**Kick-off: small outdoor floodlight with motion sensor**

Householders and small electrical firms ask for a slim mains LED floodlight that lights a door, path or carport when somebody walks up after dark. We plan 100,000 a year at a factory cost of no more than €7.

**Light and power.** 230 V, 50 Hz, at least 700 lm from no more than 12 W.

**Sensing.** Mounted 2.3 m up and aimed about 10° below level, it must notice a walker 8 m away and watch at least 120° across. The user sets on-time, darkness level and range. On-time gets changed by hand from a ladder; the other two are set once.

**Size.** Without its mounting, no more than 115 mm wide, 160 mm high and 80 mm deep, with the cable leaving downwards. Complete mass no more than 400 g. No fixings may show from the front.

**Mounting.** It goes on a wall or under a carport roof with M5 screws. From either, the beam must be adjustable from level to straight down, and stay where it is set.

**Connection.** Three-core cable, 5 to 9 mm outside, cores up to 1.5 mm². The electrician must be able to connect it without opening the sealed lamp.

**Environment.** IP44, Class I. In still air at 35 °C its skin must stay below 75 °C. It must stand a 150 km/h wind from the front or side, and a 60 N pull on the cable without lasting distortion.

**Means.** We have casting, moulding, presswork, machining and assembly in house. Regular suppliers cover extrusions, sheet metal, rubber, glass, optics, circuit boards, coatings, cable fittings and fasteners.

Please come back with a layout, the main choices and an honest list of what remains to be proved.

## Design

**What the brief loads onto a small lamp**

Three loads matter. A 150 km/h wind gives about 1,060 Pa. On 0.0123 m² of head and sensor, with a drag factor of 1.2, that is 16 N; I design for 30 N from the front and 12 N from the side. The cable can pull with 60 N. And of some 10 W going in, about 7.5 W stays as heat.

**Sensor below, arms tucked behind**

A 104 mm wide head with a 71 mm sensor box beside it would be 175 mm wide. With the box below, the lamp is 104 mm wide and 142.5 mm high, measured to the tip of the long knob.

The sensor could have its own ball joint, but 20 mm for one would take the height past 160 mm, and it adds a seal and cost. I fix the box to the head, so aiming the light also aims the sensor.

Bracket arms outside the frame would need 1.5 mm of strip, 1.7 mm of washers and a 2.8 mm bolt head on each side: 116 mm before any clearance. I put the pivots on lugs behind the frame instead. The bolt heads then span 103 mm and hide behind its edge.

**Getting 7.5 W out**

A 2 mm plastic floor would cost 26 K even if the heat spread over the whole 2,300 mm² LED board (7.5 × 0.002 / (0.25 × 0.0023) = 26 K), and its fins would hardly conduct. The housing and frame are therefore die-cast A380 aluminium, which suits 100,000 pairs a year.

The metal skin has about 0.024 m², of which eleven fins, 7.5 mm high, give 0.0055 m². At 10 W/m²K the rise is 7.5 / 0.24 = 31 K, or 66 °C in 35 °C air. Without fins it would be about 75 °C, with no margin. Walls are 2 mm; another millimetre would add about 50 g and use up the mass limit.

The board lies on a 0.3 mm insulating silicone pad. At 1.2 W/mK, under the 27 × 17.4 mm LED field, the pad costs about 4 K. The board is 0.8 mm FR4, the same material as the sensor board. Plain FR4 would cost some 40 K there, so copper vias must carry the heat through; neither they nor the LEDs and regulator are drawn yet.

**Twelve LEDs straight from the mains**

A switching driver costs more parts and room. A linear regulator is cheap, but wastes whatever voltage the LEDs don't use: with a 36 V string it would draw over 40 W for the same light. Twelve 18 V LEDs in series make 216 V, close to the mean of the rectified mains. At 36 mA mean they take 7.8 W, and the lamp draws an estimated 10.4 W cold. The price is flicker at 100 Hz.

The LEDs stand in a 4 × 3 grid. A drawn aluminium reflector opens from 34.5 × 24.5 mm to 77 × 51 mm. A white polycarbonate surround fills its throat and keeps the metal off live copper.

**Closing the front from behind**

The 86 × 60 × 3 mm toughened glass is clamped between the frame and a silicone seal, squeezed from 2 to 1.5 mm. The frame's bosses bottom on the housing, so screw torque doesn't set the squeeze. Four M3 screws enter from behind, and their holes stop 1.9 mm short of the front. Toothed washers bite through the powder coat to earth the frame.

**A cable entry that leaves the head sealed**

A straight connector on the housing's back would put at least 39.7 mm of sleeve and cap nut behind the seat at z = −29. With the hood in front that is already 71 mm, and the cable still has to bend. An elbow turns the entry down and keeps the depth to 66.8 mm. Its M16 stem is locked by a nut, so that it points down wherever the thread starts.

The terminal snaps into the elbow's nose, outside the head. The electrician wires it, then screws the sleeve over it. Elbow and sleeve are moulded PA6 V0. Their threads are cut after moulding, an extra operation.

**A tilt that holds by friction**

The bracket is pressed from 12.5 × 1.5 mm S420MC steel with a stiffening bead, three times as stiff as aluminium of that size and cheap. The knob tip sweeps 92 mm from the pivot. The bead's inner face lies 106 mm away, which leaves 14 mm for screw heads on the wall.

The cable pulls 27 mm behind the pivot: 60 × 0.027 = 1.6 N·m. The 30 N wind would turn the head as hard if all of it met the middle of the sensor box, 53 mm below the pivot. Aimed about 50° down, the cable's end lies 44.4 mm out, which makes 60 × 0.0444 = 2.7 N·m. An M4 bolt at 2 N·m clamps with about 2 / (0.2 × 0.004) = 2,500 N. Two bolts, two faces each, friction 0.1 and a 3.1 mm mean radius hold 3.1 N·m. Lug and arm faces stay free of powder coat, and spring washers keep a little clamping force if the joints settle. Bare arm faces would rust, so they need zinc, which isn't in the model yet.

**Seeing the walker**

A bought Fresnel foil is bent to a 21.8 mm radius round one pyroelectric detector. The detector sits 6.5 mm above the lens's middle, so the far row looks about 3° below the beam. From 2.3 m, aimed 10° down, that row meets the ground at 2.3 / tan 13° = 10 m. The near zones span 144° and the far ones 96°. Covering 180° would take side mirrors or a second detector, which the brief doesn't ask for.

The foil is clamped between a sponge gasket and a moulded retainer. The box is two polycarbonate V0 shells with a tongue, a groove and a sponge cord, so it can be opened again once the cable sleeve is off. Three controls point down through O-rings: a long one for on-time, and two short ones for a screwdriver.

**What we make and what we buy**

Castings are drilled, tapped and powder coated, with threads, earth point, board seat and lug faces masked. Plastic parts are injection moulded with draft. Seal and grommet are compression moulded; flat pads are die-cut. We buy the circuit boards, rubber parts, coating, glass, lens, detector, terminal, cap nut and bush, trimmers, O-rings, washers and screws.

**Building it**

1. Elbow into housing, then earth lug, thermal pad, LED board and surround.
2. Gasket, lens and retainer into the front shell; grommet and shell onto the housing.
3. Sensor board, rear shell, O-rings and knobs.
4. Reflector, seal, glass and frame.
5. Terminal, sleeve and gland; then the bracket.
6. Test earth, insulation, power and sensing.

**The brief, line by line**

- Size: met, 104 × 142.5 × 66.8 mm.
- Mass: estimated at 350 g against 400 g, but most board components aren't drawn yet; to be weighed.
- No fixings in front: met.
- Power and light: estimated at 10.4 W and 850 lm cold, less when warm; to be tested.
- Sensing: the geometry gives 10 m ahead, and 144° across nearer the lamp, but only 96° in the far row. If the 120° is meant at 8 m, that is a miss and the far zones must reach 60° to each side; the buyer has still to be asked. Sensitivity to be tested. Aimed more than 13° down, the reach falls below 8 m.
- Settings: three controls provided; the controller's program is still to be written.
- Tilt: met, from 98° above to 104° below the bracket's axis, which covers wall and roof. The grip, 3.1 against 2.7 N·m, rests on an assumed friction; to be tested.
- M5 wall screws: met, with one 5.5 mm hole and two 6.4 mm slots.
- Cable: the bush passes 10 mm and should close to 3.6 mm; grip to be tested. Cores of 1.5 mm² and wiring without opening the head: met.
- Skin temperature: 66 °C estimated; to be tested.
- IP44 and Class I: provided for; to be tested. The frame may bow between its screws and ease the front glass pad, which presses the glass on its seal; the squeeze left must be worked out, and the frame stiffened if it is too little.
- Wind: the pivots hold by calculation; the bracket under side wind is to be tested.
- 60 N pull: not shown; to be tested before release. In mild steel S235 I would expect the bracket's corner to start yielding near 45 N, with a lasting set of up to 0.2 mm at full pull. The strip is therefore S420MC, which in the same shape should hold to about 45 × 420 / 235 = 80 N. The base strip's twist at its slots must first be calculated, for wall and roof, and the strip thickened if it yields.
- Cost: not costed; a priced parts list must show the €7 before release. The linear driver, FR4, pressed steel bracket and fixed sensor serve it.

design.py (build123d, millimetres) builds the pieces and their assembly, and ends with product, the parts list, where each made piece names the folder of its shop programs. Its other words: bodies: what moves as one, the first standing still; joins: how the copies of a body hold; joints: a tree, each at 0 in the pose drawn; holds_by: the pair that keeps a setting, or hand, or load; flexible: thin and springy; stops: copies that meet at the end of a range; cables: drawn only; order: each copy with the way it comes from, and how far; show: about six seconds of the product at work; stands: false if it is held, hung or bolted down; mounted: what a wall, door or bench holds; yearly: how many are made in a year; spec: the ratings, loads, sizes and flows of such a product. Part 1 of 2:

FILE: design.py
"""Slim 10 W LED floodlight with motion sensor, on a U-bracket."""
import math
from functools import cache

from build123d import *


# Head and sensor pieces share one frame: x to the right, y up, z along the beam, the front face at z = 0.
WALL = 2
DRAFT_OUT, DRAFT_IN, DRAFT_PLASTIC = 2, 3, 1.5
M3_CLEAR, BOSS_D, TOOTHED_T, NYLON_T, CORD = 3.4, 6.4, 0.4, 0.5, 1.5

# Front frame and glazing
HEAD_W, HEAD_H, HEAD_R, HEAD_EDGE = 104, 80, 10, 2
JOINT_Z = -9
WINDOW_W, WINDOW_H, WINDOW_R, WINDOW_BEVEL = 74.5, 50, 6, 16
LIP_Z, LIP_W, LIP_H = -3.7, 79, 54.5
GLASS_W, GLASS_H, GLASS_R, GLASS_T, GLASS_Z = 86, 60, 5, 3, -7.5
PAD_W, PAD_H, PAD_R, PAD_BAND, PAD_T = 81, 56.5, 9.5, 4, 1  # squeezed to 0.8
SEAL_BAND, SEAL_T, SEAL_RIM, SEAL_H = 4, 2, 1.2, 4  # squeezed to 1.5; its rim keeps the glass off the metal
FRAME_SCREW_X, FRAME_SCREW_Y, FRAME_RIB_Y = 40, 34.7, 18
FRAME_SCREWS = [(sx * FRAME_SCREW_X, sy * FRAME_SCREW_Y) for sx in (-1, 1) for sy in (-1, 1)]
FENCE_H, FENCE_PLAY = 2.5, 0.3  # ribs on the housing's flange that place the seal and pilot the frame

# Housing
FLANGE_W, FLANGE_H, FLANGE_T = 101, 77, 2.5
TRAY_W, TRAY_H, TRAY_R, FLOOR_Z = 79, 53, 5, -20.5
BACK_Z = FLOOR_Z - WALL
FIN_PITCH, FIN_T, FIN_Z, FIN_Y = 6.5, 2.2, -30, 23.5
PIVOT_Y, PIVOT_Z, LUG_X, LUG_T, LUG_R = -10.5, -25, 45.5, 7, 6
LUG_STEP_Z = -14
ENTRY, ENTRY_D, ENTRY_Z = (-26.5, 16.5), 21, -29  # boss for the elbow, M16 x 1.5
BOARD_SCREWS = [(-4 * FIN_PITCH, 0), (4 * FIN_PITCH, 0)]
EARTH, EARTH_Z = (-4 * FIN_PITCH, -20), -19
NECK_Y, NECK_Z, NECK_W, NECK_TOP, NECK_PAD_H = -20, -23.5, 34, -12, 15.6
NECK_SCREWS = [(-9, NECK_Y), (9, NECK_Y)]
LIMITER_D, NECK_WASHER_T = 5.6, 0.8  # the screws bottom on cast collars and not on the plastic
GROMMET_W, GROMMET_H, GROMMET_D, GROMMET_L = 27, 10, 7.6, 3.8
WIRE_D, WIRE_PITCH = 1.6, 2.6
TAP_FRAME, TAP_BOARD, TAP_EARTH, TAP_NECK, TAP_RUNOUT = 6.3, 6.3, 7.6, 8, 0.8

# Reflector, LED surround and LED board
MOUTH_W, MOUTH_H, THROAT_W, THROAT_H, THROAT_Z = 77, 51, 34.5, 24.5, -16
REFLECTOR_W, REFLECTOR_H, REFLECTOR_R, REFLECTOR_T = 82, 56, 6, 0.4
SURROUND_W, SURROUND_H, SURROUND_R, SURROUND_TOP, EAR_T = 32.2, 22.4, 3, -15.6, 1.8
FIELD_W, FIELD_H = 27, 17.4
LED_COLUMNS, LED_ROWS, LED_PITCH_X, LED_PITCH_Y = 4, 3, 6.8, 5.8
LED_BOARD_T, LED_BOARD_R, THERMAL_T = 0.8, 2, 0.3
LED_Z = FLOOR_Z + THERMAL_T + LED_BOARD_T
LED_BOARD = [(-31, -14), (36, -14), (36, 24.5), (-16, 24.5), (-16, 6), (-31, 6)]
LED_WIRES = {"switched": (31.5, -9.5), "neutral": (22, -9.5)}

# Bracket, about the pivot axis
STRIP_W, STRIP_T, REACH, BEND_R, ARM_TIP, ARM_R = 12.5, 1.5, 108.5, 4.5, 5.5, 4
BEAD_W, BEAD_DEPTH, BEAD_SLOPE, BEAD_START = 6, 1, 40, 54
PIVOT_HOLE, WALL_HOLE, SLOT_L, SLOT_W, SLOT_X = 4.5, 5.5, 18, 6.4, 25.3  # for M5 and M6 wall screws
WASHER_T, SPRING_WASHER_T, BOLT_L = 0.5, 1.2, 10  # M4, tightened to 2 N m
TILT, TILT_RANGE, PIVOT_HEIGHT = 9.5, [-107.8, 95], 90.8  # the arms stop on the housing's flange, and the head clears the wall throughout

# Connector; the elbow lies about the centre of its bend
ELBOW_Z, ELBOW_D, ELBOW_BORE, STEM_BORE = -52, 17, 13, 11
STEM_D, STEM_L, STEM_SHOULDER, NOSE_D, NOSE_L, THREAD_PITCH, THREAD_PLAY = 16, 31.5, 14, 18, 10, 1.5, 0.04
COLLAR_D, COLLAR_TOP, COLLAR_END = 24, 17.4, 21.3
RING_T, RING_FITTED, RING_GRIP = 1.5, 1.2, 0.5  # rubber washers: free, squeezed, and under size in the bore
NUT_AF, NUT_T = 22, 5
SLEEVE_D, SLEEVE_L, SLEEVE_FLATS, SLEEVE_BAND = 23.5, 24.5, 21, 5
SLEEVE_RELIEF, SLEEVE_TAP, TAP_LEAD, CHAMBER_L = 1.5, 11.5, 2.3, 22.5  # the wiring chamber lies below the thread
TERMINAL_D, TERMINAL_UP, TERMINAL_RIM, TERMINAL_DOWN, POLE_R = 12.4, 16, 1.5, 3, 3.3
TERMINAL_KEY_R, TERMINAL_KEY_W, LATCH_W, LATCH_L, LATCH_BARB = 5, 2.4, 2.6, 7.8, 0.7  # a rib keys it in the nose, and two latches hold it there
GLAND_D, GLAND_THREAD, GLAND_BORE = 16, 9, 11  # M16 x 1.5 on the sleeve, for cable of 4 to 10
CAP_AF, CAP_CORNERS, CAP_HEX, CAP_L, CAP_GAP = 19, 20.5, 9.5, 14.4, 0.8
CAP_CONE, CAP_BORE = 22, 10.4  # the cap nut stands screwed home; 4 further out its cone lets go of the bush
BUSH_D, BUSH_BORE = 14, 10  # free, the bush is 7.5 long, and its last 3.5 taper like the cone
BUSH_L, BUSH_SHUT, BUSH_LIP, BUSH_SKIN = 6, 3.6, 2, 0.5  # as the cap nut closes it without a cable

# Sensor
BOX_W, BOX_TOP, BOX_BOTTOM, BOX_R = 71, -31, -96, 4.5
BOX_H, BOX_Y = BOX_TOP - BOX_BOTTOM, (BOX_TOP + BOX_BOTTOM) / 2
CROWN_R, CROWN_Y, CROWN_Z, SEAM_Z, REAR_Z = 200, -68, -16.5, -32, -39
BOX_WALL, LAP_H, LAP_PLAY = 2.2, 1.5, 0.2
LIP_T, GROOVE_W, BOX_SEAL, BOX_SEAL_FITTED = 1.1, 1.5, 1.5, 1  # the front shell's tongue squeezes a sponge cord in the rear shell's groove
HOOD_R, HOOD_Y, HOOD_Z, HOOD_H, HOOD_SLOPE, HOOD_WALL = 24, -72, -21.5, 35.5, 12.5, 1.2
PANE_H, PANE_END_Z = 17.2, -17
LENS_R, LENS_H, LENS_T, LENS_END = 21.8, 22.8, 0.5, 0.5
LENS_ROWS, FAR_ZONES = (-7.5, 3.5, 7), (0, 24, 48)  # the zones' borders: heights, and angles to each side
NEAR_ZONES = (0, 9.5, 19.5, 31.5, 44, 59, 72)  # one detector sees about 140 degrees; no side mirrors for 180
GASKET_T, GASKET_BAND, GASKET_ARC = 1.5, 3, 172  # squeezed to 1 between lens and hood
RETAINER_FOOT, RETAINER_X, RETAINER_BOSS, RETAINER_PILOT = -5.5, 26.5, 5, 1.8
RETAINER_SCREWS = [(sx * RETAINER_X, HOOD_Y) for sx in (-1, 1)]
PCB_Z, PCB_T, PCB_W, PCB_H = -33, 1.6, 63, 57
# The detector's element lies on the lens's axis, so high that the rows look 3 and 22 degrees below the beam
DETECTOR_Y, CAN_H, ELEMENT_DEPTH = HOOD_Y + 6.5, 4.5, 1
SPACER_H = HOOD_Z + ELEMENT_DEPTH - CAN_H - PCB_Z
DETECTOR_LEADS = [(-2.54, 0), (0, -2.54), (2.54, 0)]  # TO-5
BOX_SCREWS = [(sx * 27.5, BOX_Y + sy * 24.5) for sx in (-1, 1) for sy in (-1, 1)]
PILOT_D, PILOT_DEPTH, HEAD_SINK = 2.5, 10, 2.7
SENSOR_WIRES = {"live": (-9.5, -38.5), "switched": (-16, -38.5), "neutral": (9, -38.5), "neutral out": (14, -38.5)}
KNOB_D, KNOB_L, KNOB_RIM_D, KNOB_RIM_T, KNOB_GAP = 5.6, 6.2, 9, 1.5, 0.3
SHORT_KNOB = (2.1, 8.2, 1.4)  # length, rim and its thickness: daylight and range are set with a screwdriver
SHAFT_D, KEY_D, KEY_FLATS, KEY_PLAY, BARB, SLIT, KNOB_HOLE = 5, 3.4, 2.4, 0.2, 0.4, 1.2, 5.5
KNOB_SEAT_D, KNOB_SEAT_L = 7.4, 1.6  # squeezes an O-ring 5 x 1.5 on the shaft by 20 %
TRIMMER_W, TRIMMER_T, TRIMMER_AXIS, TRIMMER_IN, ROTOR_D = 10, 4.8, 6.5, 6, 6
KNOB_X, KNOB_TURN = (0, -14, 14), 135  # time, daylight, range
KNOB_SEATS = [Pos(x, BOX_BOTTOM, PCB_Z + TRIMMER_AXIS) * Rot(-90, 0, 180) for x in KNOB_X]


def level(x, y, z0, z1):
    """A sketch plane at z0 that faces z1."""
    return Plane((x, y, z0), x_dir=(1, 0, 0), z_dir=(0, 0, z1 - z0))


def slab(w, h, r, z0, z1, draft=0, at=(0, 0)):
    """A rounded rectangle that narrows by its draft from z0 to z1."""
    with BuildPart() as p:
        with BuildSketch(level(*at, z0, z1)):
            RectangleRounded(w, h, r)
        extrude(amount=abs(z1 - z0), taper=draft)
    return p.part


def posts(places, d, z0, z1, draft=0):
    """Round posts or holes that narrow by their draft from z0 to z1."""
    h, up = abs(z1 - z0), (Align.CENTER, Align.CENTER, Align.MIN)
    with BuildPart() as p:
        with Locations(*[level(x, y, z0, z1) for x, y in places]):
            if draft:
                Cone(d / 2, d / 2 - h * math.tan(math.radians(draft)), h, align=up)
            else:
                Cylinder(d / 2, h, align=up)
    return p.part


def tapped(places, z, depth):
    """Blind M3 holes from z, along +z if depth is positive."""
    return posts(places, 3, z, z + depth) + posts(places, 2.5, z, z + depth + math.copysign(TAP_RUNOUT, depth))


def hexagon(af, z0, z1):
    """A chamfered hexagon with two corners on the y axis."""
    with BuildPart() as p:
        with BuildSketch(Plane.XY.offset(z0)):
            Circle(af * 0.58)
        extrude(amount=z1 - z0)
        chamfer(p.edges().filter_by(GeomType.CIRCLE), af * 0.05)
        with BuildSketch(Plane.XY.offset(z0)):
            RegularPolygon(af / 2, 6, major_radius=False, rotation=30)
        extrude(amount=z1 - z0, mode=Mode.INTERSECT)
    return p.part


def ring(outer, bore, t):
    with BuildPart() as p:
        with BuildSketch():
            Circle(outer / 2)
            Circle(bore / 2, mode=Mode.SUBTRACT)
        extrude(amount=t)
    return p.part


# ---------------------------------------------------------------- lamp head
def frame_casting():
    with BuildPart() as room:
        add(slab(HEAD_W - 2 * WALL, HEAD_H - 2 * WALL, HEAD_R - WALL, JOINT_Z, -WALL, DRAFT_IN))
        add(slab(LIP_W, LIP_H, WINDOW_R + WALL, -WALL, LIP_Z, DRAFT_IN), mode=Mode.SUBTRACT)
        for x, y in FRAME_SCREWS:  # screw bosses, joined to the skirt
            add(slab(BOSS_D + 0.6, 2 * BOSS_D + 0.6, BOSS_D / 2, -WALL, JOINT_Z, DRAFT_OUT, (x, y + math.copysign(BOSS_D / 2, y))), mode=Mode.SUBTRACT)
        for sx, y in [(sx, y) for sx in (-1, 1) for y in (-FRAME_RIB_Y, FRAME_RIB_Y)]:  # ribs that meet the ends of the housing's fence
            add(slab(10, 2.2, 1, -WALL, JOINT_Z, DRAFT_OUT, (sx * (GLASS_W / 2 + SEAL_RIM + FENCE_PLAY + 5), y)), mode=Mode.SUBTRACT)
        fillet(room.edges().group_by(Axis.Z)[-1], 0.8)
    with BuildPart() as p:
        add(slab(HEAD_W, HEAD_H, HEAD_R, JOINT_Z, 0, DRAFT_OUT))
        fillet(p.edges().group_by(Axis.Z)[-1], HEAD_EDGE)
        add(slab(WINDOW_W, WINDOW_H, WINDOW_R, 0, LIP_Z, WINDOW_BEVEL), mode=Mode.SUBTRACT)
        fillet(p.faces().sort_by(Axis.Z)[-1].inner_wires()[0].edges(), 0.8)
        add(room.part, mode=Mode.SUBTRACT)
    return p.part


def make_frame():
    with BuildPart() as p:
        add(frame_casting())
        add(tapped(FRAME_SCREWS, JOINT_Z, TAP_FRAME), mode=Mode.SUBTRACT)
    return p.part


def lug_pockets():
    # They core out the root of each lug
    return [Pos(0, PIVOT_Y, LUG_STEP_Z - 3.5) * Rot(0, sx * 90, 0) * slab(5.5, 7.5, 1.5, LUG_X + 0.5, LUG_X - 4, 5) for sx in (1, -1)]


def roots(part, z):
    """The edges at which ribs and walls stand on the flat face at z."""
    face = part.faces().filter_by(Axis.Z).filter_by_position(Axis.Z, z - 0.01, z + 0.01)[0]
    return [edge for wire in face.inner_wires() for edge in wire.edges()]


def housing_casting():
    under = JOINT_Z - FLANGE_T
    with BuildPart() as room:
        add(slab(TRAY_W, TRAY_H, TRAY_R, JOINT_Z, FLOOR_Z, DRAFT_IN))
        fillet(room.edges().group_by(Axis.Z)[0], 1)
        add(slab(REFLECTOR_W + 0.4, REFLECTOR_H + 0.4, REFLECTOR_R + 0.2, JOINT_Z, JOINT_Z - REFLECTOR_T))
        add(posts(NECK_SCREWS, BOSS_D + 0.4, FLOOR_Z, -15, DRAFT_IN), mode=Mode.SUBTRACT)
        add(posts([EARTH], 7.4, FLOOR_Z, EARTH_Z, DRAFT_IN), mode=Mode.SUBTRACT)
    with BuildPart() as lug:
        with BuildSketch(Plane.YZ.offset(LUG_X - LUG_T - 1)):
            with Locations((PIVOT_Y, PIVOT_Z)):
                Circle(LUG_R)
        extrude(amount=LUG_T + 1)
        add(slab(20, 2 * LUG_R + 0.9, 0.8, under, PIVOT_Z, DRAFT_OUT, (LUG_X - 2, PIVOT_Y)))
        add(slab(LUG_T + 6, 40, 1, under, PIVOT_Z - LUG_R - 1, DRAFT_OUT, (LUG_X - LUG_T / 2 + 2.5, PIVOT_Y)), mode=Mode.INTERSECT)
        add(slab(20, 40, 1, LUG_STEP_Z, -40, 0, (LUG_X + 10, PIVOT_Y)), mode=Mode.SUBTRACT)
        add(slab(20, 40, 1, 0, -40, 0, (LUG_X + 10.8, PIVOT_Y)), mode=Mode.SUBTRACT)
    with BuildPart() as p:
        add(slab(TRAY_W + 3.8, TRAY_H + 3.8, TRAY_R + WALL, under, BACK_Z, DRAFT_IN))
        fillet(p.edges().group_by(Axis.Z)[0], 3)
        add(slab(FLANGE_W, FLANGE_H, HEAD_R - 1.5, JOINT_Z, under, DRAFT_IN))
        fillet(roots(p, under), 1)
        for x in (k * FIN_PITCH for k in range(-5, 6)):  # cooling fins, clear of the sensor's neck and the lock nut
            low = NECK_TOP + 2 if abs(x) < NECK_W / 2 else -FIN_Y
            high = 2.5 if x < -FIN_PITCH else FIN_Y
            add(slab(FIN_T, high - low, 1, BACK_Z + 0.5, FIN_Z, DRAFT_OUT, (x, (high + low) / 2)))
        add(posts([*BOARD_SCREWS, EARTH], BOSS_D + 0.4, BACK_Z, FIN_Z, DRAFT_OUT))
        fillet(roots(p, BACK_Z), 0.6)
        add([lug.part, lug.part.mirror(Plane.YZ)])
        add(lug_pockets(), mode=Mode.SUBTRACT)
        add(posts([ENTRY], ENTRY_D + 0.6, FLOOR_Z + 2, ENTRY_Z, DRAFT_OUT))
        add(slab(NECK_W - 1, NECK_PAD_H, 4, FLOOR_Z + 2, NECK_Z, DRAFT_OUT, (0, NECK_Y)))
        add(slab(GROMMET_W + 2, GROMMET_H + 2, 2.5, NECK_Z, NECK_Z + RING_FITTED, DRAFT_IN, (0, NECK_Y)), mode=Mode.SUBTRACT)  # with room for the grommet to bulge
        add(posts(NECK_SCREWS, LIMITER_D, NECK_Z + RING_FITTED, NECK_Z - BOX_WALL, DRAFT_OUT))
        fence = SEAL_RIM + FENCE_PLAY + WALL / 2
        for side in (-1, 1):
            add(slab(2 * (FRAME_SCREW_X - BOSS_D / 2 - 0.4), WALL, 0.8, JOINT_Z, JOINT_Z + FENCE_H, DRAFT_IN, (0, side * (GLASS_H / 2 + fence))))
            add(slab(WALL, 2 * (FRAME_RIB_Y - 1.2), 0.8, JOINT_Z, JOINT_Z + FENCE_H, DRAFT_IN, (side * (GLASS_W / 2 + fence), 0)))
        fillet(roots(p, JOINT_Z), 0.5)
        add(room.part, mode=Mode.SUBTRACT)
        add(posts([ENTRY], STEM_D - 2, ENTRY_Z, FLOOR_Z, 4), mode=Mode.SUBTRACT)
        add(posts([(0, NECK_Y)], GROMMET_D - 0.1, NECK_Z + RING_FITTED, FLOOR_Z, 4), mode=Mode.SUBTRACT)
    return p.part


def make_housing():
    with BuildPart() as p:
        add(housing_casting())
        add(posts(FRAME_SCREWS, M3_CLEAR, JOINT_Z, JOINT_Z - FLANGE_T), mode=Mode.SUBTRACT)
        add(posts([ENTRY], STEM_D, FLOOR_Z + 1, ENTRY_Z), mode=Mode.SUBTRACT)
        add([tapped(BOARD_SCREWS, FLOOR_Z, -TAP_BOARD), tapped([EARTH], EARTH_Z, -TAP_EARTH), tapped(NECK_SCREWS, NECK_Z - BOX_WALL, TAP_NECK)], mode=Mode.SUBTRACT)
        with Locations(*[(sx * (LUG_X - LUG_T / 2), PIVOT_Y, PIVOT_Z) for sx in (-1, 1)]):
            Cylinder(2, LUG_T + 2, rotation=(0, 90, 0), mode=Mode.SUBTRACT)
    return p.part


def make_glass():
    return slab(GLASS_W, GLASS_H, GLASS_R, 0, GLASS_T)


def make_glass_seal():
    with BuildPart() as p:
        add(slab(GLASS_W + 2 * SEAL_RIM, GLASS_H + 2 * SEAL_RIM, GLASS_R + SEAL_RIM, 0, SEAL_H, 1))
        add(slab(GLASS_W + 0.2, GLASS_H + 0.2, GLASS_R, SEAL_H, SEAL_T, 1), mode=Mode.SUBTRACT)
        add(slab(GLASS_W - 2 * SEAL_BAND, GLASS_H - 2 * SEAL_BAND, GLASS_R - 2, 0, SEAL_H), mode=Mode.SUBTRACT)
    return p.part


def make_glass_pad():
    with BuildPart() as p:
        with BuildSketch():
            RectangleRounded(PAD_W, PAD_H, PAD_R)
            RectangleRounded(PAD_W - 2 * PAD_BAND, PAD_H - 2 * PAD_BAND, PAD_R - PAD_BAND, mode=Mode.SUBTRACT)
        extrude(amount=PAD_T)
    return p.part


def reflector_dish(drop=0):
    """All that lies in front of the mirror face, or of the back face a thickness lower."""
    with BuildPart() as p:
        with BuildSketch(Plane.XY.offset(JOINT_Z - drop)):
            RectangleRounded(MOUTH_W + drop / 3, MOUTH_H + drop / 2, 3.5 + drop / 5)
        with BuildSketch(Plane.XY.offset(THROAT_Z - drop)):
            RectangleRounded(THROAT_W + drop / 3, THROAT_H + drop / 2, 3.5 + drop / 5)
        loft(ruled=True)
        add(slab(HEAD_W, HEAD_H, 1, JOINT_Z - drop, 5))
    return p.part


def make_reflector():
    with BuildPart() as p:
        add(reflector_dish(REFLECTOR_T))
        add(reflector_dish(), mode=Mode.SUBTRACT)
        add(slab(REFLECTOR_W, REFLECTOR_H, REFLECTOR_R, FLOOR_Z, 0), mode=Mode.INTERSECT)
        add(slab(SURROUND_W + 0.6, SURROUND_H + 0.6, SURROUND_R + 0.3, FLOOR_Z, 0), mode=Mode.SUBTRACT)
    return p.part


def make_led_surround():
    foot = LED_Z
    with BuildPart() as p:
        add(slab(SURROUND_W + 0.2, SURROUND_H + 0.2, SURROUND_R + 0.1, foot, SURROUND_TOP, DRAFT_PLASTIC))
        add(slab(2 * BOARD_SCREWS[1][0] + 8, 8, 3.9, foot, foot + EAR_T, DRAFT_PLASTIC))  # ears
        with BuildSketch(Plane.XY.offset(SURROUND_TOP)):
            RectangleRounded(SURROUND_W - 2, SURROUND_H - 2, SURROUND_R - 1)
        with BuildSketch(Plane.XY.offset(foot)):
            RectangleRounded(FIELD_W, FIELD_H, 0.8)
        loft(ruled=True, mode=Mode.SUBTRACT)
        add(posts(BOARD_SCREWS, M3_CLEAR, foot, foot + EAR_T), mode=Mode.SUBTRACT)
    return p.part


def led_plate(t):
    with BuildPart() as p:
        with BuildSketch() as s:
            Polygon(*LED_BOARD, align=None)
            fillet(s.vertices(), LED_BOARD_R)
            with Locations(*BOARD_SCREWS):
                Circle(1.6, mode=Mode.SUBTRACT)
        extrude(amount=t)
    return p.part


def make_led_board():
    return led_plate(LED_BOARD_T)


def make_thermal_pad():
    return led_plate(THERMAL_T)


def make_earth_lug():
    with BuildPart() as p:
        with BuildSketch():
            Circle(3.2)
            Rectangle(3, 9, align=(Align.CENTER, Align.MIN))
            Circle(1.6, mode=Mode.SUBTRACT)
        extrude(amount=0.8)
        with Locations((0, 7, 1.5)):
            Cylinder(1.5, 4, rotation=(90, 0, 0))
    return p.part


def make_toothed_washer():
    with BuildPart() as p:
        add(ring(6, 3.2, TOOTHED_T))
        with PolarLocations(3, 8):
            Box(1.4, 0.7, 1, mode=Mode.SUBTRACT)
    return p.part

# ---------------------------------------------------------------- bracket
def bracket_form(out=0):
    """All that lies inside the bracket's inner face, or inside its outer face a thickness further out."""
    half, back, r = LUG_X + out, STRIP_T - REACH - out, BEND_R + out
    mouth = BEAD_W / 2 + (STRIP_T - out) * math.tan(math.radians(BEAD_SLOPE / 2))
    floor = mouth - BEAD_DEPTH / math.tan(math.radians(BEAD_SLOPE))
    start = Plane((half, 0, -BEAD_START))
    with BuildPart() as bead:
        with BuildLine(Plane.XZ) as path:
            FilletPolyline((half, -BEAD_START), (half, back), (-half, back), (-half, -BEAD_START), radius=r)
        with BuildSketch(start):
            Polygon((1, -mouth), (1, mouth), (0, mouth), (-BEAD_DEPTH, floor), (-BEAD_DEPTH, -floor), (0, -mouth), align=None)
        sweep(path=path.line)
        with BuildSketch(start):
            Polygon((1, 0), (1, mouth), (0, mouth), (-BEAD_DEPTH, floor), (-BEAD_DEPTH, 0), align=None)
        end = revolve(axis=Axis(start.origin, (1, 0, 0)), revolution_arc=180)
        add(end.mirror(Plane.YZ))
    with BuildPart() as p:
        with BuildSketch(Plane.XZ) as s:
            Polygon((-half, back), (half, back), (half, 15), (-half, 15), align=None)
            fillet(s.vertices().group_by(Axis.Y)[0], r)
        extrude(amount=STRIP_W, both=True)
        add(bead.part, mode=Mode.SUBTRACT)
    return p.part


def make_bracket():
    with BuildPart() as p:
        add(bracket_form(STRIP_T))
        add(bracket_form(), mode=Mode.SUBTRACT)
        with BuildSketch(Plane.YZ):
            with Locations((0, ARM_TIP)):
                RectangleRounded(STRIP_W, 2 * REACH, ARM_R, align=(Align.CENTER, Align.MAX))
            Circle(PIVOT_HOLE / 2, mode=Mode.SUBTRACT)
        extrude(amount=HEAD_W, both=True, mode=Mode.INTERSECT)
        with BuildSketch(Plane.XY.offset(-REACH)):
            Circle(WALL_HOLE / 2)
            with GridLocations(2 * SLOT_X, 0, 2, 1):
                SlotOverall(SLOT_L, SLOT_W)
        extrude(amount=5, mode=Mode.SUBTRACT)
    return p.part


def make_pivot_bolt():
    with BuildPart() as p:
        add(hexagon(7, 0, 2.8))
        add(posts([(0, 0)], 4, 0, -BOLT_L))
        add(posts([(0, 0)], 5.6, 2.8, 2.5, 30), mode=Mode.SUBTRACT)
        for w, h in ((4, 1), (1, 4)):
            add(slab(w, h, 0.3, 2.8, 0.8, 5), mode=Mode.SUBTRACT)
    return p.part


def make_spring_washer():
    with BuildPart() as p:
        add(ring(7, 4.1, SPRING_WASHER_T))
        Box(5, 0.3, 3, align=(Align.MIN, Align.CENTER, Align.CENTER), mode=Mode.SUBTRACT)
    return p.part


# ---------------------------------------------------------------- connector
DOWN = Rot(90, 0, 0)  # turns +z into -y


def elbow_bores():
    """The bore of the nose and the bore of the stem."""
    with BuildPart() as nose:
        Sphere(ELBOW_BORE / 2 - 0.3)
        add(posts([(0, 0)], ELBOW_BORE, COLLAR_END + NOSE_L, 0, math.degrees(math.atan(0.3 / (COLLAR_END + NOSE_L)))))
        for z, draft in ((-ELBOW_BORE / 2, 0), (COLLAR_END + NOSE_L, 0.35)):  # the terminal's key
            with BuildSketch(Plane.XY.offset(z)):
                with Locations((0, -ELBOW_BORE / 2)):
                    Rectangle(TERMINAL_KEY_W + 0.2 - 2 * draft, ELBOW_BORE - 2 * (TERMINAL_KEY_R + draft))
        loft(mode=Mode.SUBTRACT)
    return DOWN * nose.part, posts([(0, 0)], STEM_BORE, STEM_L, 0, 0.6)


def make_elbow():
    with BuildPart() as leg:
        with BuildSketch(Plane.XZ) as s:
            with BuildLine():
                CenterArc((0, 0), ELBOW_D / 2, -90, 90)
                Polyline((ELBOW_D / 2, 0), (ELBOW_D / 2, COLLAR_TOP), (COLLAR_D / 2 - 0.5, COLLAR_TOP + 0.4), (COLLAR_D / 2, COLLAR_END), ((NOSE_D - THREAD_PLAY) / 2, COLLAR_END),
                         ((NOSE_D - THREAD_PLAY) / 2, COLLAR_END + NOSE_L), (0, COLLAR_END + NOSE_L), (0, -ELBOW_D / 2))
            make_face()
            fillet(s.vertices().filter_by_position(Axis.Y, COLLAR_TOP, COLLAR_TOP + 1).sort_by(Axis.X)[-1], 1.5)
        revolve(axis=Axis.Z)
    with BuildPart() as p:
        add(DOWN * leg.part)
        add(posts([(0, 0)], ELBOW_D - 0.4, 0, STEM_SHOULDER))
        add(posts([(0, 0)], STEM_D, STEM_SHOULDER, STEM_L))  # M16 x 1.5 into the housing
        add(elbow_bores(), mode=Mode.SUBTRACT)
        with Locations((0, LATCH_L - COLLAR_END - NOSE_L, 0)):  # windows for the terminal's latches
            Box(COLLAR_D, 2, LATCH_W + 0.6, align=(Align.CENTER, Align.MIN, Align.CENTER), mode=Mode.SUBTRACT)
    return p.part


def sleeve_room():
    """The tapping hole and the wiring chamber, along +z from the face that meets the elbow's ring."""
    with BuildPart() as p:
        add(posts([(0, 0)], NOSE_D - THREAD_PITCH, 0, CHAMBER_L, 0.7))
        fillet(p.edges().group_by(Axis.Z)[-1], 0.8)
        add(posts([(0, 0)], NOSE_D + 0.5, 0, SLEEVE_RELIEF, 1))
    return p.part


def sleeve_moulding():
    with BuildPart() as barrel:
        add(posts([(0, 0)], SLEEVE_D, 0, SLEEVE_L, 1))
        fillet(barrel.edges().group_by(Axis.Z)[-1], 0.8)
    with BuildPart() as p:
        with BuildSketch(Plane.XY.offset(SLEEVE_BAND)):  # spanner flats
            RegularPolygon(SLEEVE_FLATS / 2, 6, major_radius=False, rotation=30)
        extrude(amount=SLEEVE_L - SLEEVE_BAND, taper=0.5)
        add(posts([(0, 0)], SLEEVE_D + 2, 0, SLEEVE_BAND))
        add(barrel.part, mode=Mode.INTERSECT)
        add(posts([(0, 0)], GLAND_D + THREAD_PLAY, SLEEVE_L, SLEEVE_L + GLAND_THREAD, 0.55))  # its draft leaves it at size where the thread begins
        add([sleeve_room(), posts([(0, 0)], GLAND_BORE, SLEEVE_L + GLAND_THREAD, CHAMBER_L, 0.6)], mode=Mode.SUBTRACT)
    return p.part


def make_sleeve():
    with BuildPart() as p:
        add(sleeve_moulding())
        add(posts([(0, 0)], NOSE_D, 0, SLEEVE_TAP), mode=Mode.SUBTRACT)
    return p.part


def make_terminal():
    """Along +z from the end of the elbow's nose."""
    r, catch = TERMINAL_D / 2, -LATCH_L - 0.1
    with BuildPart() as latch:
        with BuildSketch(Plane.XZ):
            Polygon((r - 1, 0), (r - 1, catch - 1.7), (r - 0.2, catch - 1.7), (r + LATCH_BARB, catch - 0.3), (r + LATCH_BARB, catch), (r - 0.1, catch), (r - 0.1, 0), align=None)
        extrude(amount=LATCH_W / 2, both=True)
    with BuildPart() as p:
        add(posts([(0, 0)], TERMINAL_D, -TERMINAL_UP, TERMINAL_DOWN))
        add(slab(TERMINAL_KEY_W, 4, 0.1, 0, -TERMINAL_UP, 0, (0, -TERMINAL_KEY_R - 2)), mode=Mode.SUBTRACT)
        add([slab(3.2, LATCH_W + 1, 0.1, 0, -TERMINAL_UP, 0, (sx * r, 0)) for sx in (-1, 1)], mode=Mode.SUBTRACT)
        add([posts([(0, 0)], 15, 0, TERMINAL_RIM), latch.part, latch.part.mirror(Plane.YZ)])
        with Locations((0, 0, -TERMINAL_UP), (0, 0, TERMINAL_DOWN)), PolarLocations(POLE_R, 3, start_angle=90):
            Cylinder(1.4, 12, mode=Mode.SUBTRACT)
    return p.part


def make_gland():
    """The cap nut; its cone closes the bush on the cable."""
    seat = GLAND_THREAD - CAP_GAP
    with BuildPart() as p:
        add(posts([(0, 0)], CAP_AF - 1, 0, CAP_L))
        fillet(p.edges().group_by(Axis.Z)[-1], 3.5)
        add(hexagon(CAP_AF, -1, CAP_HEX + 0.5) & posts([(0, 0)], CAP_CORNERS, 0, CAP_HEX))
        add([posts([(0, 0)], GLAND_D, 0, seat + 0.5), posts([(0, 0)], BUSH_D, seat, CAP_L, CAP_CONE), posts([(0, 0)], CAP_BORE, 0, CAP_L)], mode=Mode.SUBTRACT)
    return p.part


def make_gland_bush():
    """As fitted: the cap nut's cone has bent the claws inward, and they close the bush's lip."""
    with BuildPart() as p:
        add(posts([(0, 0)], BUSH_D + 0.3, 0, BUSH_L, CAP_CONE))
        Cone(BUSH_BORE / 2, BUSH_SHUT / 2, BUSH_L - BUSH_LIP, align=(Align.CENTER, Align.CENTER, Align.MIN), mode=Mode.SUBTRACT)
        add(posts([(0, 0)], BUSH_SHUT, 0, BUSH_L - BUSH_SKIN), mode=Mode.SUBTRACT)  # the cable pierces the skin at its end
    return p.part


def make_lock_nut():
    with BuildPart() as p:
        add(hexagon(NUT_AF, 0, NUT_T))
        Cylinder(STEM_D / 2, 3 * NUT_T, mode=Mode.SUBTRACT)
    return p.part


# ---------------------------------------------------------------- sensor
def sensor_outline(inset, z0, z1, draft=0):
    """Box and neck, so far inside the seam's outline."""
    neck_h = NECK_TOP - BOX_Y
    return (slab(BOX_W - 2 * inset, BOX_H - 2 * inset, BOX_R - inset, z0, z1, draft, (0, BOX_Y)),
            slab(NECK_W - 2 * inset, neck_h - 2 * inset, BOX_R - inset, z0, z1, draft, (0, BOX_Y + neck_h / 2)))


def hood(inset):
    with BuildPart() as p:
        with Locations((0, HOOD_Y, HOOD_Z)):
            Cylinder(HOOD_R - inset, 2 * HOOD_H, rotation=(90, 0, 0))
        add(slab(3 * HOOD_R, HOOD_H - 2 * inset, 8, HOOD_Z + 0.3, 10, HOOD_SLOPE, (0, HOOD_Y)), mode=Mode.INTERSECT)
        if not inset:
            fillet(p.edges().filter_by(GeomType.ELLIPSE), 1)
    return p.part


@cache
def sensor_front_body(inset):
    """The front shell's outside, or with an inset of one wall the room in it."""
    box, neck = sensor_outline(inset, SEAM_Z, CROWN_Z + 1, DRAFT_PLASTIC)
    with BuildPart() as p:
        add(box)
        with Locations((0, CROWN_Y, CROWN_Z - CROWN_R)):
            Sphere(CROWN_R - inset, rotation=(90, 0, 0), mode=Mode.INTERSECT)
        fillet(p.faces().filter_by(GeomType.SPHERE).edges(), 1 if inset else 2)
        add(neck.split(Plane.XY.offset(NECK_Z - inset), Keep.BOTTOM))
        add(hood(HOOD_WALL if inset else 0))
        if not inset:
            fillet(p.faces().filter_by(GeomType.SPHERE).sort_by(SortBy.AREA)[-1].inner_wires()[0].edges(), 0.8)
    return p.part


def pane():
    return slab(3 * HOOD_R, PANE_H + 0.6, 1, 5, PANE_END_Z, 1, (0, HOOD_Y))


def knob_bore(outside=1):
    """The O-ring's seat and the shaft's hole, along +z into the box from its outer face."""
    return posts([(0, 0)], KNOB_SEAT_D, -outside, KNOB_SEAT_L) + posts([(0, 0)], KNOB_HOLE, 0, BOX_WALL + 1)


def retainer_pilots(d):
    start = HOOD_Z + RETAINER_FOOT + WALL
    return posts(RETAINER_SCREWS, d, start, start + 5.1, 0.6)


def make_sensor_front():
    with BuildPart() as p:
        add(sensor_front_body(0))
        add(sensor_outline(LIP_T + LAP_PLAY, SEAM_Z, SEAM_Z - LAP_H))  # tongue
        add(sensor_outline(BOX_WALL, SEAM_Z, SEAM_Z - LAP_H), mode=Mode.SUBTRACT)
        add(sensor_front_body(BOX_WALL), mode=Mode.SUBTRACT)
        add(pane(), mode=Mode.SUBTRACT)
        add(posts(BOX_SCREWS, BOSS_D, CROWN_Z, PCB_Z, 0.75) & sensor_front_body(0))
        add(posts(BOX_SCREWS, PILOT_D, PCB_Z, PCB_Z + PILOT_DEPTH, 0.6), mode=Mode.SUBTRACT)
        add(posts(RETAINER_SCREWS, RETAINER_BOSS, CROWN_Z, HOOD_Z + RETAINER_FOOT + WALL, 0.75) & sensor_front_body(0))
        add(retainer_pilots(RETAINER_PILOT), mode=Mode.SUBTRACT)
        add([posts([(0, NECK_Y)], GROMMET_D - 1.6, NECK_Z, SEAM_Z), posts(NECK_SCREWS, LIMITER_D + 0.3, NECK_Z, SEAM_Z)], mode=Mode.SUBTRACT)
        add([seat * knob_bore() for seat in KNOB_SEATS], mode=Mode.SUBTRACT)
    return p.part


def sensor_rear_body(inset):
    with BuildPart() as p:
        for part in sensor_outline(inset, SEAM_Z, REAR_Z + inset, DRAFT_PLASTIC):
            add(part.fillet(3.8 - inset, part.edges().group_by(Axis.Z)[0]))
    return p.part


def seam_band(outer, inner, z0, z1):
    """A band along the seam, between two insets."""
    with BuildPart() as p:
        add(sensor_outline(outer, z0, z1))
        add(sensor_outline(inner, z0, z1), mode=Mode.SUBTRACT)
    return p.part


def make_sensor_rear():
    floor = REAR_Z + BOX_WALL
    with BuildPart() as p:
        add(sensor_rear_body(0))
        add(sensor_outline(2 * LIP_T + GROOVE_W, SEAM_Z, floor, 1), mode=Mode.SUBTRACT)
        add(seam_band(LIP_T, LIP_T + GROOVE_W, SEAM_Z, SEAM_Z - LAP_H - BOX_SEAL_FITTED), mode=Mode.SUBTRACT)
        add(posts(BOX_SCREWS, 10, floor - 0.5, PCB_Z - PCB_T, 3))
        add(posts(BOX_SCREWS, 6.5, REAR_Z, REAR_Z + HEAD_SINK, 2), mode=Mode.SUBTRACT)
        add(posts(BOX_SCREWS, 3.2, REAR_Z, SEAM_Z), mode=Mode.SUBTRACT)
    return p.part


def make_box_seal():
    inset, foot = LIP_T + (GROOVE_W - BOX_SEAL) / 2, SEAM_Z - LAP_H - BOX_SEAL_FITTED
    return seam_band(inset, inset + BOX_SEAL, foot, foot + BOX_SEAL)


def make_neck_grommet():
    """A gasket round both screws, with a plug that grips the four wires"""
    with BuildPart() as p:
        add(slab(GROMMET_W, GROMMET_H, 3, 0, RING_T))
        add(posts([(0, 0)], GROMMET_D, RING_T, GROMMET_L, 3))
        add(posts([(x, y - NECK_Y) for x, y in NECK_SCREWS], LIMITER_D, 0, RING_T), mode=Mode.SUBTRACT)
        with GridLocations(WIRE_PITCH, WIRE_PITCH, 2, 2):
            Cylinder((WIRE_D - 0.1) / 2, 3 * GROMMET_L, mode=Mode.SUBTRACT)
    return p.part


# Lens, gasket and retainer lie about the hood's axis.
def curved(r, t, y0, y1, a0, a1):
    """A piece of a tube of outer radius r, between two heights and two angles from the beam."""
    with BuildPart() as p:
        with BuildSketch():
            with Locations((r, y0)):
                Rectangle(t, y1 - y0, align=(Align.MAX, Align.MIN))
        revolve(axis=Axis.Y, revolution_arc=a1 - a0)
    return p.part.rotate(Axis.Y, a0 - 90)


def make_lens():
    # A flat foil, bent into the window; its fine Fresnel grooves face inward, and only the zones' borders are drawn
    low, row, high = LENS_ROWS
    end, line = math.degrees(math.acos(LENS_END / LENS_R)), 0.2
    borders = [(y, y + line, -a, a) for y, a in ((low - line, NEAR_ZONES[-1]), (row, FAR_ZONES[-1]), (high, NEAR_ZONES[-1]))]
    for angles, y0, y1 in ((NEAR_ZONES[:-2], low, row), (NEAR_ZONES[-2:], low, high), (FAR_ZONES, row + line, high)):
        borders += [(y0, y1, a - line, a + line) for a in {*angles, *(-a for a in angles)}]
    with BuildPart() as p:
        add(curved(LENS_R, LENS_T, -LENS_H / 2, LENS_H / 2, -end, end))
        add([curved(LENS_R + 1, 1.05, *border) for border in borders], mode=Mode.SUBTRACT)
    return p.part


def make_lens_gasket():
    r, half = LENS_R + GASKET_T, LENS_H / 2
    window = GASKET_ARC / 2 - math.degrees(GASKET_BAND / (r - GASKET_T / 2))
    with BuildPart() as p:
        add(curved(r, GASKET_T, -half, half, -GASKET_ARC / 2, GASKET_ARC / 2))
        add(curved(r + 1, GASKET_T + 2, GASKET_BAND - half, half - GASKET_BAND, -window, window), mode=Mode.SUBTRACT)
    return p.part


def arch(r):
    """A half round on splayed legs."""
    with BuildPart() as p:
        with BuildSketch(Plane.XZ):
            with BuildLine():
                top = CenterArc((0, 0), r, 2, 176)
                Polyline(top @ 1, (-r - 0.15, RETAINER_FOOT), (r + 0.15, RETAINER_FOOT), top @ 0)
            make_face()
        extrude(amount=2 * LENS_H, both=True)
    return p.part


def make_lens_retainer():
    """A frame that backs the lens's border and presses it on the gasket"""
    r, foot = LENS_R - LENS_T, RETAINER_FOOT
    with BuildPart() as p:
        add(arch(r))
        add(slab(3 * r, LENS_H + 0.4, 1, foot, LENS_R, 0.6), mode=Mode.INTERSECT)
        add(slab(2 * RETAINER_X + 6, 10, 2, foot, foot + WALL, DRAFT_PLASTIC))  # ears
        for y in (-4, 4):  # ribs on the ears, on which the lens's ends stand
            add(slab(2 * r + 4, 1.3, 0.3, foot, LENS_END - 0.2, 0.6, (0, y)))
        add(arch(r - WALL), mode=Mode.SUBTRACT)
        add(slab(3 * r, LENS_H - 2 * GASKET_BAND, 1, LENS_R, PANE_END_Z - HOOD_Z, 1), mode=Mode.SUBTRACT)
        add(posts([(x, 0) for x, _ in RETAINER_SCREWS], 2.4, foot, foot + WALL), mode=Mode.SUBTRACT)
    return p.part


def make_detector():
    with BuildPart() as p:
        add([posts([(0, 0)], 9.2, 0, 0.5), posts([(0, 0)], 8.2, 0, CAN_H), posts(DETECTOR_LEADS, 0.45, 0, -SPACER_H - PCB_T - 1)])
        add(slab(4, 3, 0.3, CAN_H, CAN_H - 0.2), mode=Mode.SUBTRACT)  # silicon window
    return p.part


def make_detector_spacer():
    with BuildPart() as p:
        add(posts([(0, 0)], 9, 0, SPACER_H))
        add(posts(DETECTOR_LEADS, 0.7, 0, SPACER_H), mode=Mode.SUBTRACT)
    return p.part


def make_sensor_board():
    with BuildPart() as p:
        with BuildSketch():
            with Locations((0, BOX_Y)):
                RectangleRounded(PCB_W, PCB_H, 2)
            with Locations(*BOX_SCREWS):
                Circle(1.6, mode=Mode.SUBTRACT)
            with Locations((0, DETECTOR_Y)), Locations(*DETECTOR_LEADS):
                Circle(0.35, mode=Mode.SUBTRACT)
        extrude(amount=PCB_T)
    return p.part


# Knob and trimmer lie along +z, into the box, from the box's outer face.
def key(play, z0, z1):
    # Two flats carry the knob's torque into the trimmer
    with BuildPart() as p:
        with BuildSketch(Plane.XY.offset(z0)):
            Circle((KEY_D + play) / 2)
            Rectangle(KEY_FLATS + play, 2 * KEY_D, mode=Mode.INTERSECT)
        extrude(amount=z1 - z0)
    return p.part


def make_knob(length=KNOB_L, rim_d=KNOB_RIM_D, rim_t=KNOB_RIM_T):
    # The rim meets the shell before the shoulder meets the trimmer; the shoulder's cone leads into the O-ring
    rim, tip, shoulder, catch = -KNOB_GAP - rim_t, -KNOB_GAP - length, TRIMMER_IN - 0.8, TRIMMER_IN + TRIMMER_T + 0.1
    with BuildPart() as p:
        with BuildSketch(Plane.XZ) as s:
            Polygon((0, tip), (KNOB_D / 2, tip), (KNOB_D / 2, rim), (rim_d / 2, rim + 0.2), (rim_d / 2, -KNOB_GAP - 0.1), (SHAFT_D / 2, -KNOB_GAP),
                    (SHAFT_D / 2, shoulder - 2), (KEY_D / 2 + 0.1, shoulder), (0, shoulder), align=None)
            fillet(s.vertices().group_by(Axis.Y)[0].sort_by(Axis.X)[-1], 0.6)
        revolve(axis=Axis.Z)
        add(key(0, shoulder, catch))
        add(posts([(0, 0)], KEY_D + 2 * BARB, catch, catch + 1.2, 20) & slab(KEY_FLATS, 9, 0.1, 0, 20))  # barbs behind the trimmer
        with Locations((0, 0, catch), (0, 0, tip - 5)):  # slit between the barbs, and screwdriver slot
            Box(KNOB_RIM_D, SLIT, 12, mode=Mode.SUBTRACT)
    return p.part


def make_short_knob():
    return make_knob(*SHORT_KNOB)


def make_trimmer():
    with BuildPart() as p:
        add(slab(TRIMMER_W, TRIMMER_AXIS + TRIMMER_W / 2, 1, TRIMMER_IN, TRIMMER_IN + TRIMMER_T, 0, (0, (TRIMMER_W / 2 - TRIMMER_AXIS) / 2)))
        Cylinder(ROTOR_D / 2 + 0.05, 50, mode=Mode.SUBTRACT)
    return p.part


def make_trimmer_rotor():
    with BuildPart() as p:
        add(posts([(0, 0)], ROTOR_D, TRIMMER_IN, TRIMMER_IN + TRIMMER_T))
        add(key(KEY_PLAY, 0, 20), mode=Mode.SUBTRACT)
    return p.part


# ---------------------------------------------------------------- standard parts
def pan_screw(d, length, head, high=2.4):
    with BuildPart() as p:
        add(posts([(0, 0)], head, 0, high))
        fillet(p.edges().group_by(Axis.Z)[-1], high / 2)
        add(posts([(0, 0)], d, 0, -length))
        for w, h in ((d, 0.8), (0.8, d)):
            add(slab(w, h, 0.2, high, 0.9), mode=Mode.SUBTRACT)
    return p.part


def o_ring(bore):
    with BuildPart() as p:
        Torus((bore + CORD) / 2, CORD / 2)
    return p.part


# ---------------------------------------------------------------- places
BRACKET = Pos(0, 0, PIVOT_HEIGHT) * Rot(90, 0, 0)
HEAD = BRACKET * Rot(TILT, 0, 0) * Pos(0, -PIVOT_Y, -PIVOT_Z)
BEHIND = Rot(180, 0, 0)

ELBOW = HEAD * Pos(*ENTRY, ELBOW_Z)
NOSE = ELBOW * DOWN
SLEEVE = NOSE * Pos(0, 0, COLLAR_END + RING_FITTED)
PIVOTS = [HEAD * Pos(sx * (LUG_X + STRIP_T), PIVOT_Y, PIVOT_Z) * Rot(0, sx * 90, 0) for sx in (-1, 1)]
HOOD = HEAD * Pos(0, HOOD_Y, HOOD_Z)
KNOBS = [HEAD * seat for seat in KNOB_SEATS]
FRAME_SEATS = [HEAD * Pos(x, y, JOINT_Z - FLANGE_T) * BEHIND for x, y in FRAME_SCREWS]
NECK_SEATS = [HEAD * Pos(x, y, NECK_Z - BOX_WALL) * BEHIND for x, y in NECK_SCREWS]
BOX_SEATS = [HEAD * Pos(x, y, REAR_Z + HEAD_SINK) * BEHIND for x, y in BOX_SCREWS]

if __name__ == "__main__":
    screw, tapping_screw, small_screw = pan_screw(3, 8, 5.6), pan_screw(2.9, 13, 5.5), pan_screw(2.2, 6.5, 4.2, 1.8)
    short_knob, trimmer, rotor = make_short_knob(), make_trimmer(), make_trimmer_rotor()
    washer, spring_washer, bolt = ring(8, 4.3, WASHER_T), make_spring_washer(), make_pivot_bolt()
    neck_washer, screw_seal = ring(9, 3.2, NECK_WASHER_T), ring(6, 3.2, NYLON_T)
    toothed_washer, knob_ring = make_toothed_washer(), o_ring(SHAFT_D)
    assembly = Compound(children=[
        BRACKET * make_bracket(),  # Bracket-1
        HEAD * make_housing(),  # Housing-1
        HEAD * make_frame(),  # Frame-1
        HEAD * Pos(0, 0, GLASS_Z) * make_glass(),  # Glass-1
        HEAD * Pos(0, 0, JOINT_Z) * make_glass_seal(),  # Glass seal-1
        HEAD * Pos(0, 0, LIP_Z - PAD_T) * make_glass_pad(),  # Glass pad-1
        HEAD * make_reflector(),  # Reflector-1
        HEAD * make_led_surround(),  # LED surround-1
        HEAD * Pos(0, 0, FLOOR_Z) * make_thermal_pad(),  # Thermal pad-1
        HEAD * Pos(0, 0, FLOOR_Z + THERMAL_T) * make_led_board(),  # LED board-1
        *[HEAD * Pos(x, y, LED_Z + EAR_T) * screw for x, y in BOARD_SCREWS],  # Board screw
        *[place * Pos(0, 0, TOOTHED_T) * screw for place in FRAME_SEATS],  # Frame screw
        *[place * toothed_washer for place in (HEAD * Pos(*EARTH, EARTH_Z), *FRAME_SEATS)],  # Toothed washer
        HEAD * Pos(*EARTH, EARTH_Z + TOOTHED_T) * Rot(0, 0, 45) * make_earth_lug(),  # Earth lug-1
        HEAD * Pos(*EARTH, EARTH_Z + TOOTHED_T + 0.8) * screw,  # Earth screw-1
        *[place * washer for place in PIVOTS],  # Washer
        *[place * Pos(0, 0, WASHER_T) * spring_washer for place in PIVOTS],  # Spring washer
        *[place * Pos(0, 0, WASHER_T + SPRING_WASHER_T) * bolt for place in PIVOTS],  # Pivot bolt
        ELBOW * make_elbow(),  # Elbow-1
        HEAD * Pos(*ENTRY, ENTRY_Z - RING_T) * ring(19.5, STEM_D - RING_GRIP, RING_T),  # Thread seal-1
        HEAD * Pos(*ENTRY, ENTRY_Z - RING_FITTED - NUT_T) * Rot(0, 0, -10) * make_lock_nut(),  # Lock nut-1
        NOSE * Pos(0, 0, COLLAR_END) * ring(COLLAR_D + 0.5, NOSE_D - RING_GRIP, RING_T),  # Sleeve seal-1
        NOSE * Pos(0, 0, COLLAR_END + NOSE_L) * make_terminal(),  # Terminal-1
        SLEEVE * make_sleeve(),  # Sleeve-1
        SLEEVE * Pos(0, 0, SLEEVE_L + GLAND_THREAD) * make_gland_bush(),  # Gland bush-1
        SLEEVE * Pos(0, 0, SLEEVE_L + CAP_GAP) * make_gland(),  # Gland-1
        HEAD * Pos(0, NECK_Y, NECK_Z + RING_FITTED - RING_T) * make_neck_grommet(),  # Neck grommet-1
        HEAD * make_sensor_front(),  # Sensor front-1
        *[place * neck_washer for place in NECK_SEATS],  # Neck washer
        *[place * Pos(0, 0, NECK_WASHER_T) * screw for place in NECK_SEATS],  # Neck screw
        HOOD * make_lens_gasket(),  # Lens gasket-1
        HOOD * make_lens(),  # Lens-1
        HOOD * make_lens_retainer(),  # Lens retainer-1
        *[HEAD * Pos(x, y, HOOD_Z + RETAINER_FOOT) * BEHIND * small_screw for x, y in RETAINER_SCREWS],  # Retainer screw
        HEAD * Pos(0, DETECTOR_Y, PCB_Z) * make_detector_spacer(),  # Detector spacer-1
        HEAD * Pos(0, DETECTOR_Y, PCB_Z + SPACER_H) * make_detector(),  # Detector-1
        HEAD * Pos(0, 0, PCB_Z - PCB_T) * make_sensor_board(),  # Sensor board-1
        *[place * trimmer for place in KNOBS],  # Trimmer
        *[place * rotor for place in KNOBS],  # Trimmer rotor
        *[place * Pos(0, 0, KNOB_SEAT_L - CORD / 2) * knob_ring for place in KNOBS],  # Knob O-ring
        KNOBS[0] * make_knob(),  # Knob-1
        *[place * short_knob for place in KNOBS[1:]],  # Short knob
        HEAD * make_box_seal(),  # Box seal-1
        HEAD * make_sensor_rear(),  # Sensor rear-1
        *[place * screw_seal for place in BOX_SEATS],  # Screw seal
        *[place * Pos(0, 0, NYLON_T) * tapping_screw for place in BOX_SEATS],  # Sensor screw
    ])


def spot(place, x=0, y=0, z=0):
    return list((place * Pos(x, y, z)).position)


def way(place, x=0, y=0, z=1):
    return list((place * Pos(x, y, z)).position - place.position)


def put(names, place, sign=1, travel=40):
    return {"put": names, "from": way(place, z=sign), "travel": travel}


def copies(name, count):
    return [f"{name}-{k + 1}" for k in range(count)]


def made(folder, material, finish):
    return {"folder": folder, "material": material, "finish": finish}


def thread(male, d, pitch, start, end):
    return {"male": male, "d": d, "pitch": pitch, "from": start, "to": end}


def wire(colour, *points):
    # An inner wire of 0.5 mm2 with heat-proof FEP insulation, through points of the head
    ahead = [Vector(b) - Vector(a) for a, b in zip((points[0], *points), (*points[1:], points[-1]))]
    return {"d": WIRE_D, "finish": f"{colour} plastic", "through": [["head", spot(HEAD, *at), way(HEAD, *along.normalized())] for at, along in zip(points, ahead)]}


def from_terminal(angle):
    """From one pole of the terminal round the elbow and into the head."""
    dx, dz = POLE_R * math.cos(math.radians(angle)), POLE_R * math.sin(math.radians(angle))
    x, y, top = ENTRY[0] + dx, ENTRY[1], ENTRY[1] - COLLAR_END - NOSE_L + TERMINAL_UP
    return (x, top - 2, ELBOW_Z + dz), (x, y - 10, ELBOW_Z + dz), (x, y - 1.5 - dz * 0.7, ELBOW_Z + 2 + dz * 0.7), (x, y - dz, ELBOW_Z + 14), (x, y - dz, FLOOR_Z - 1)


def to_sensor(sx, sy, name):
    """Through the neck's grommet to a pad of the sensor board."""
    (x, y), dx, dy = SENSOR_WIRES[name], sx * WIRE_PITCH / 2, sy * WIRE_PITCH / 2
    return ((dx, NECK_Y + dy, FLOOR_Z + 1.5), (dx, NECK_Y + dy, FLOOR_Z - 1), (dx, NECK_Y + dy, NECK_Z - 1), (dx, NECK_Y + dy, NECK_Z - 3),
            (dx * 1.5 + x / 4, NECK_Y - 7, -30 - dy * 0.8), (x, y + 3, -28.5), (x, y, PCB_Z + 1.5), (x, y, PCB_Z))


def from_led_board(name):
    x, y = LED_WIRES[name]
    return (x, y, LED_Z + 0.4), (x - 1.5, y - 2.5, FLOOR_Z + 2.2)


POWDER, BLACK = "#2b2b2b paint", "#2b2b2b plastic"
M3 = {"bought": "ISO7045 M3x8", "material": "stainless steel 304", "finish": "stainless steel"}
STAINLESS = {"material": "stainless steel 304", "finish": "stainless steel"}
# The trimmers stand on the board; their three pins are not drawn
TRIMMER = {"bought": "trimmer potentiometer 10 mm 100 kOhm logarithmic 0.07 W, hollow rotor, 270 degrees", "material": "PBT-GF30 V0"}
SETTINGS = {"time": "Knob-1", "daylight": "Short knob-1", "range": "Short knob-2"}
RUN_Z = FLOOR_Z + 2.4  # the wires run between board and reflector

product = {
    "name": "LED floodlight with motion sensor",
    "yearly": 100000,
    "pieces": {
        "Bracket": made("bracket", "steel S420MC", POWDER),  # S235 would yield at the corner under the cable's pull
        "Housing": {**made("housing", "aluminium A380", POWDER), "threads": [thread(False, STEM_D, THREAD_PITCH, [*ENTRY, ENTRY_Z], [*ENTRY, FLOOR_Z])]},
        "Frame": made("frame", "aluminium A380", POWDER),
        "Glass": {"bought": "toughened glass 86 x 60 x 3", "material": "glass", "finish": "clear", "grams": 40},
        "Glass seal": made("glass_seal", "silicone", "grey rubber"),  # 40 Shore A
        "Glass pad": made("glass_pad", "rubber EPDM", "black rubber"),
        "Reflector": made("reflector", "aluminium 1050-H14", "aluminium"),
        "LED surround": made("led_surround", "PC V0", "white plastic"),
        "LED board": made("led_board", "FR4", "white plastic"),
        "Thermal pad": made("thermal_pad", "silicone", "grey rubber"),  # ceramic-filled on glass cloth, 1.2 W/mK, 4 kV, self-adhesive on both faces
        "Board screw": M3, "Frame screw": M3, "Earth screw": M3, "Neck screw": M3,
        "Toothed washer": {"bought": "toothed lock washer DIN 6797 A M3", **STAINLESS},  # they bite through the coat, and so earth the frame too
        "Earth lug": {"bought": "crimp ring terminal M3 for the earth wire", "material": "copper", "finish": "tin"},
        "Washer": {"bought": "small washer ISO 7092 M4", **STAINLESS},
        "Spring washer": {"bought": "split spring washer DIN 7980 M4", **STAINLESS},
        "Pivot bolt": {"bought": "hexagon head screw with cross recess M4x10", **STAINLESS, "threads": [thread(True, 4, 0.7, [0, 0, 0], [0, 0, -BOLT_L])]},
        # The moulds form no threads, so those of elbow and sleeve are cut after moulding
        "Elbow": {**made("elbow", "PA6 V0", BLACK), "threads": [thread(True, STEM_D, THREAD_PITCH, [0, 0, STEM_L], [0, 0, STEM_SHOULDER + 2]),
                                                                     thread(True, NOSE_D, THREAD_PITCH, [0, -COLLAR_END - NOSE_L, 0], [0, -COLLAR_END - 2, 0])]},
        "Thread seal": {"bought": "sealing washer for M16, 15.5 x 19.5 x 1.5", "material": "rubber EPDM", "finish": "black rubber"},
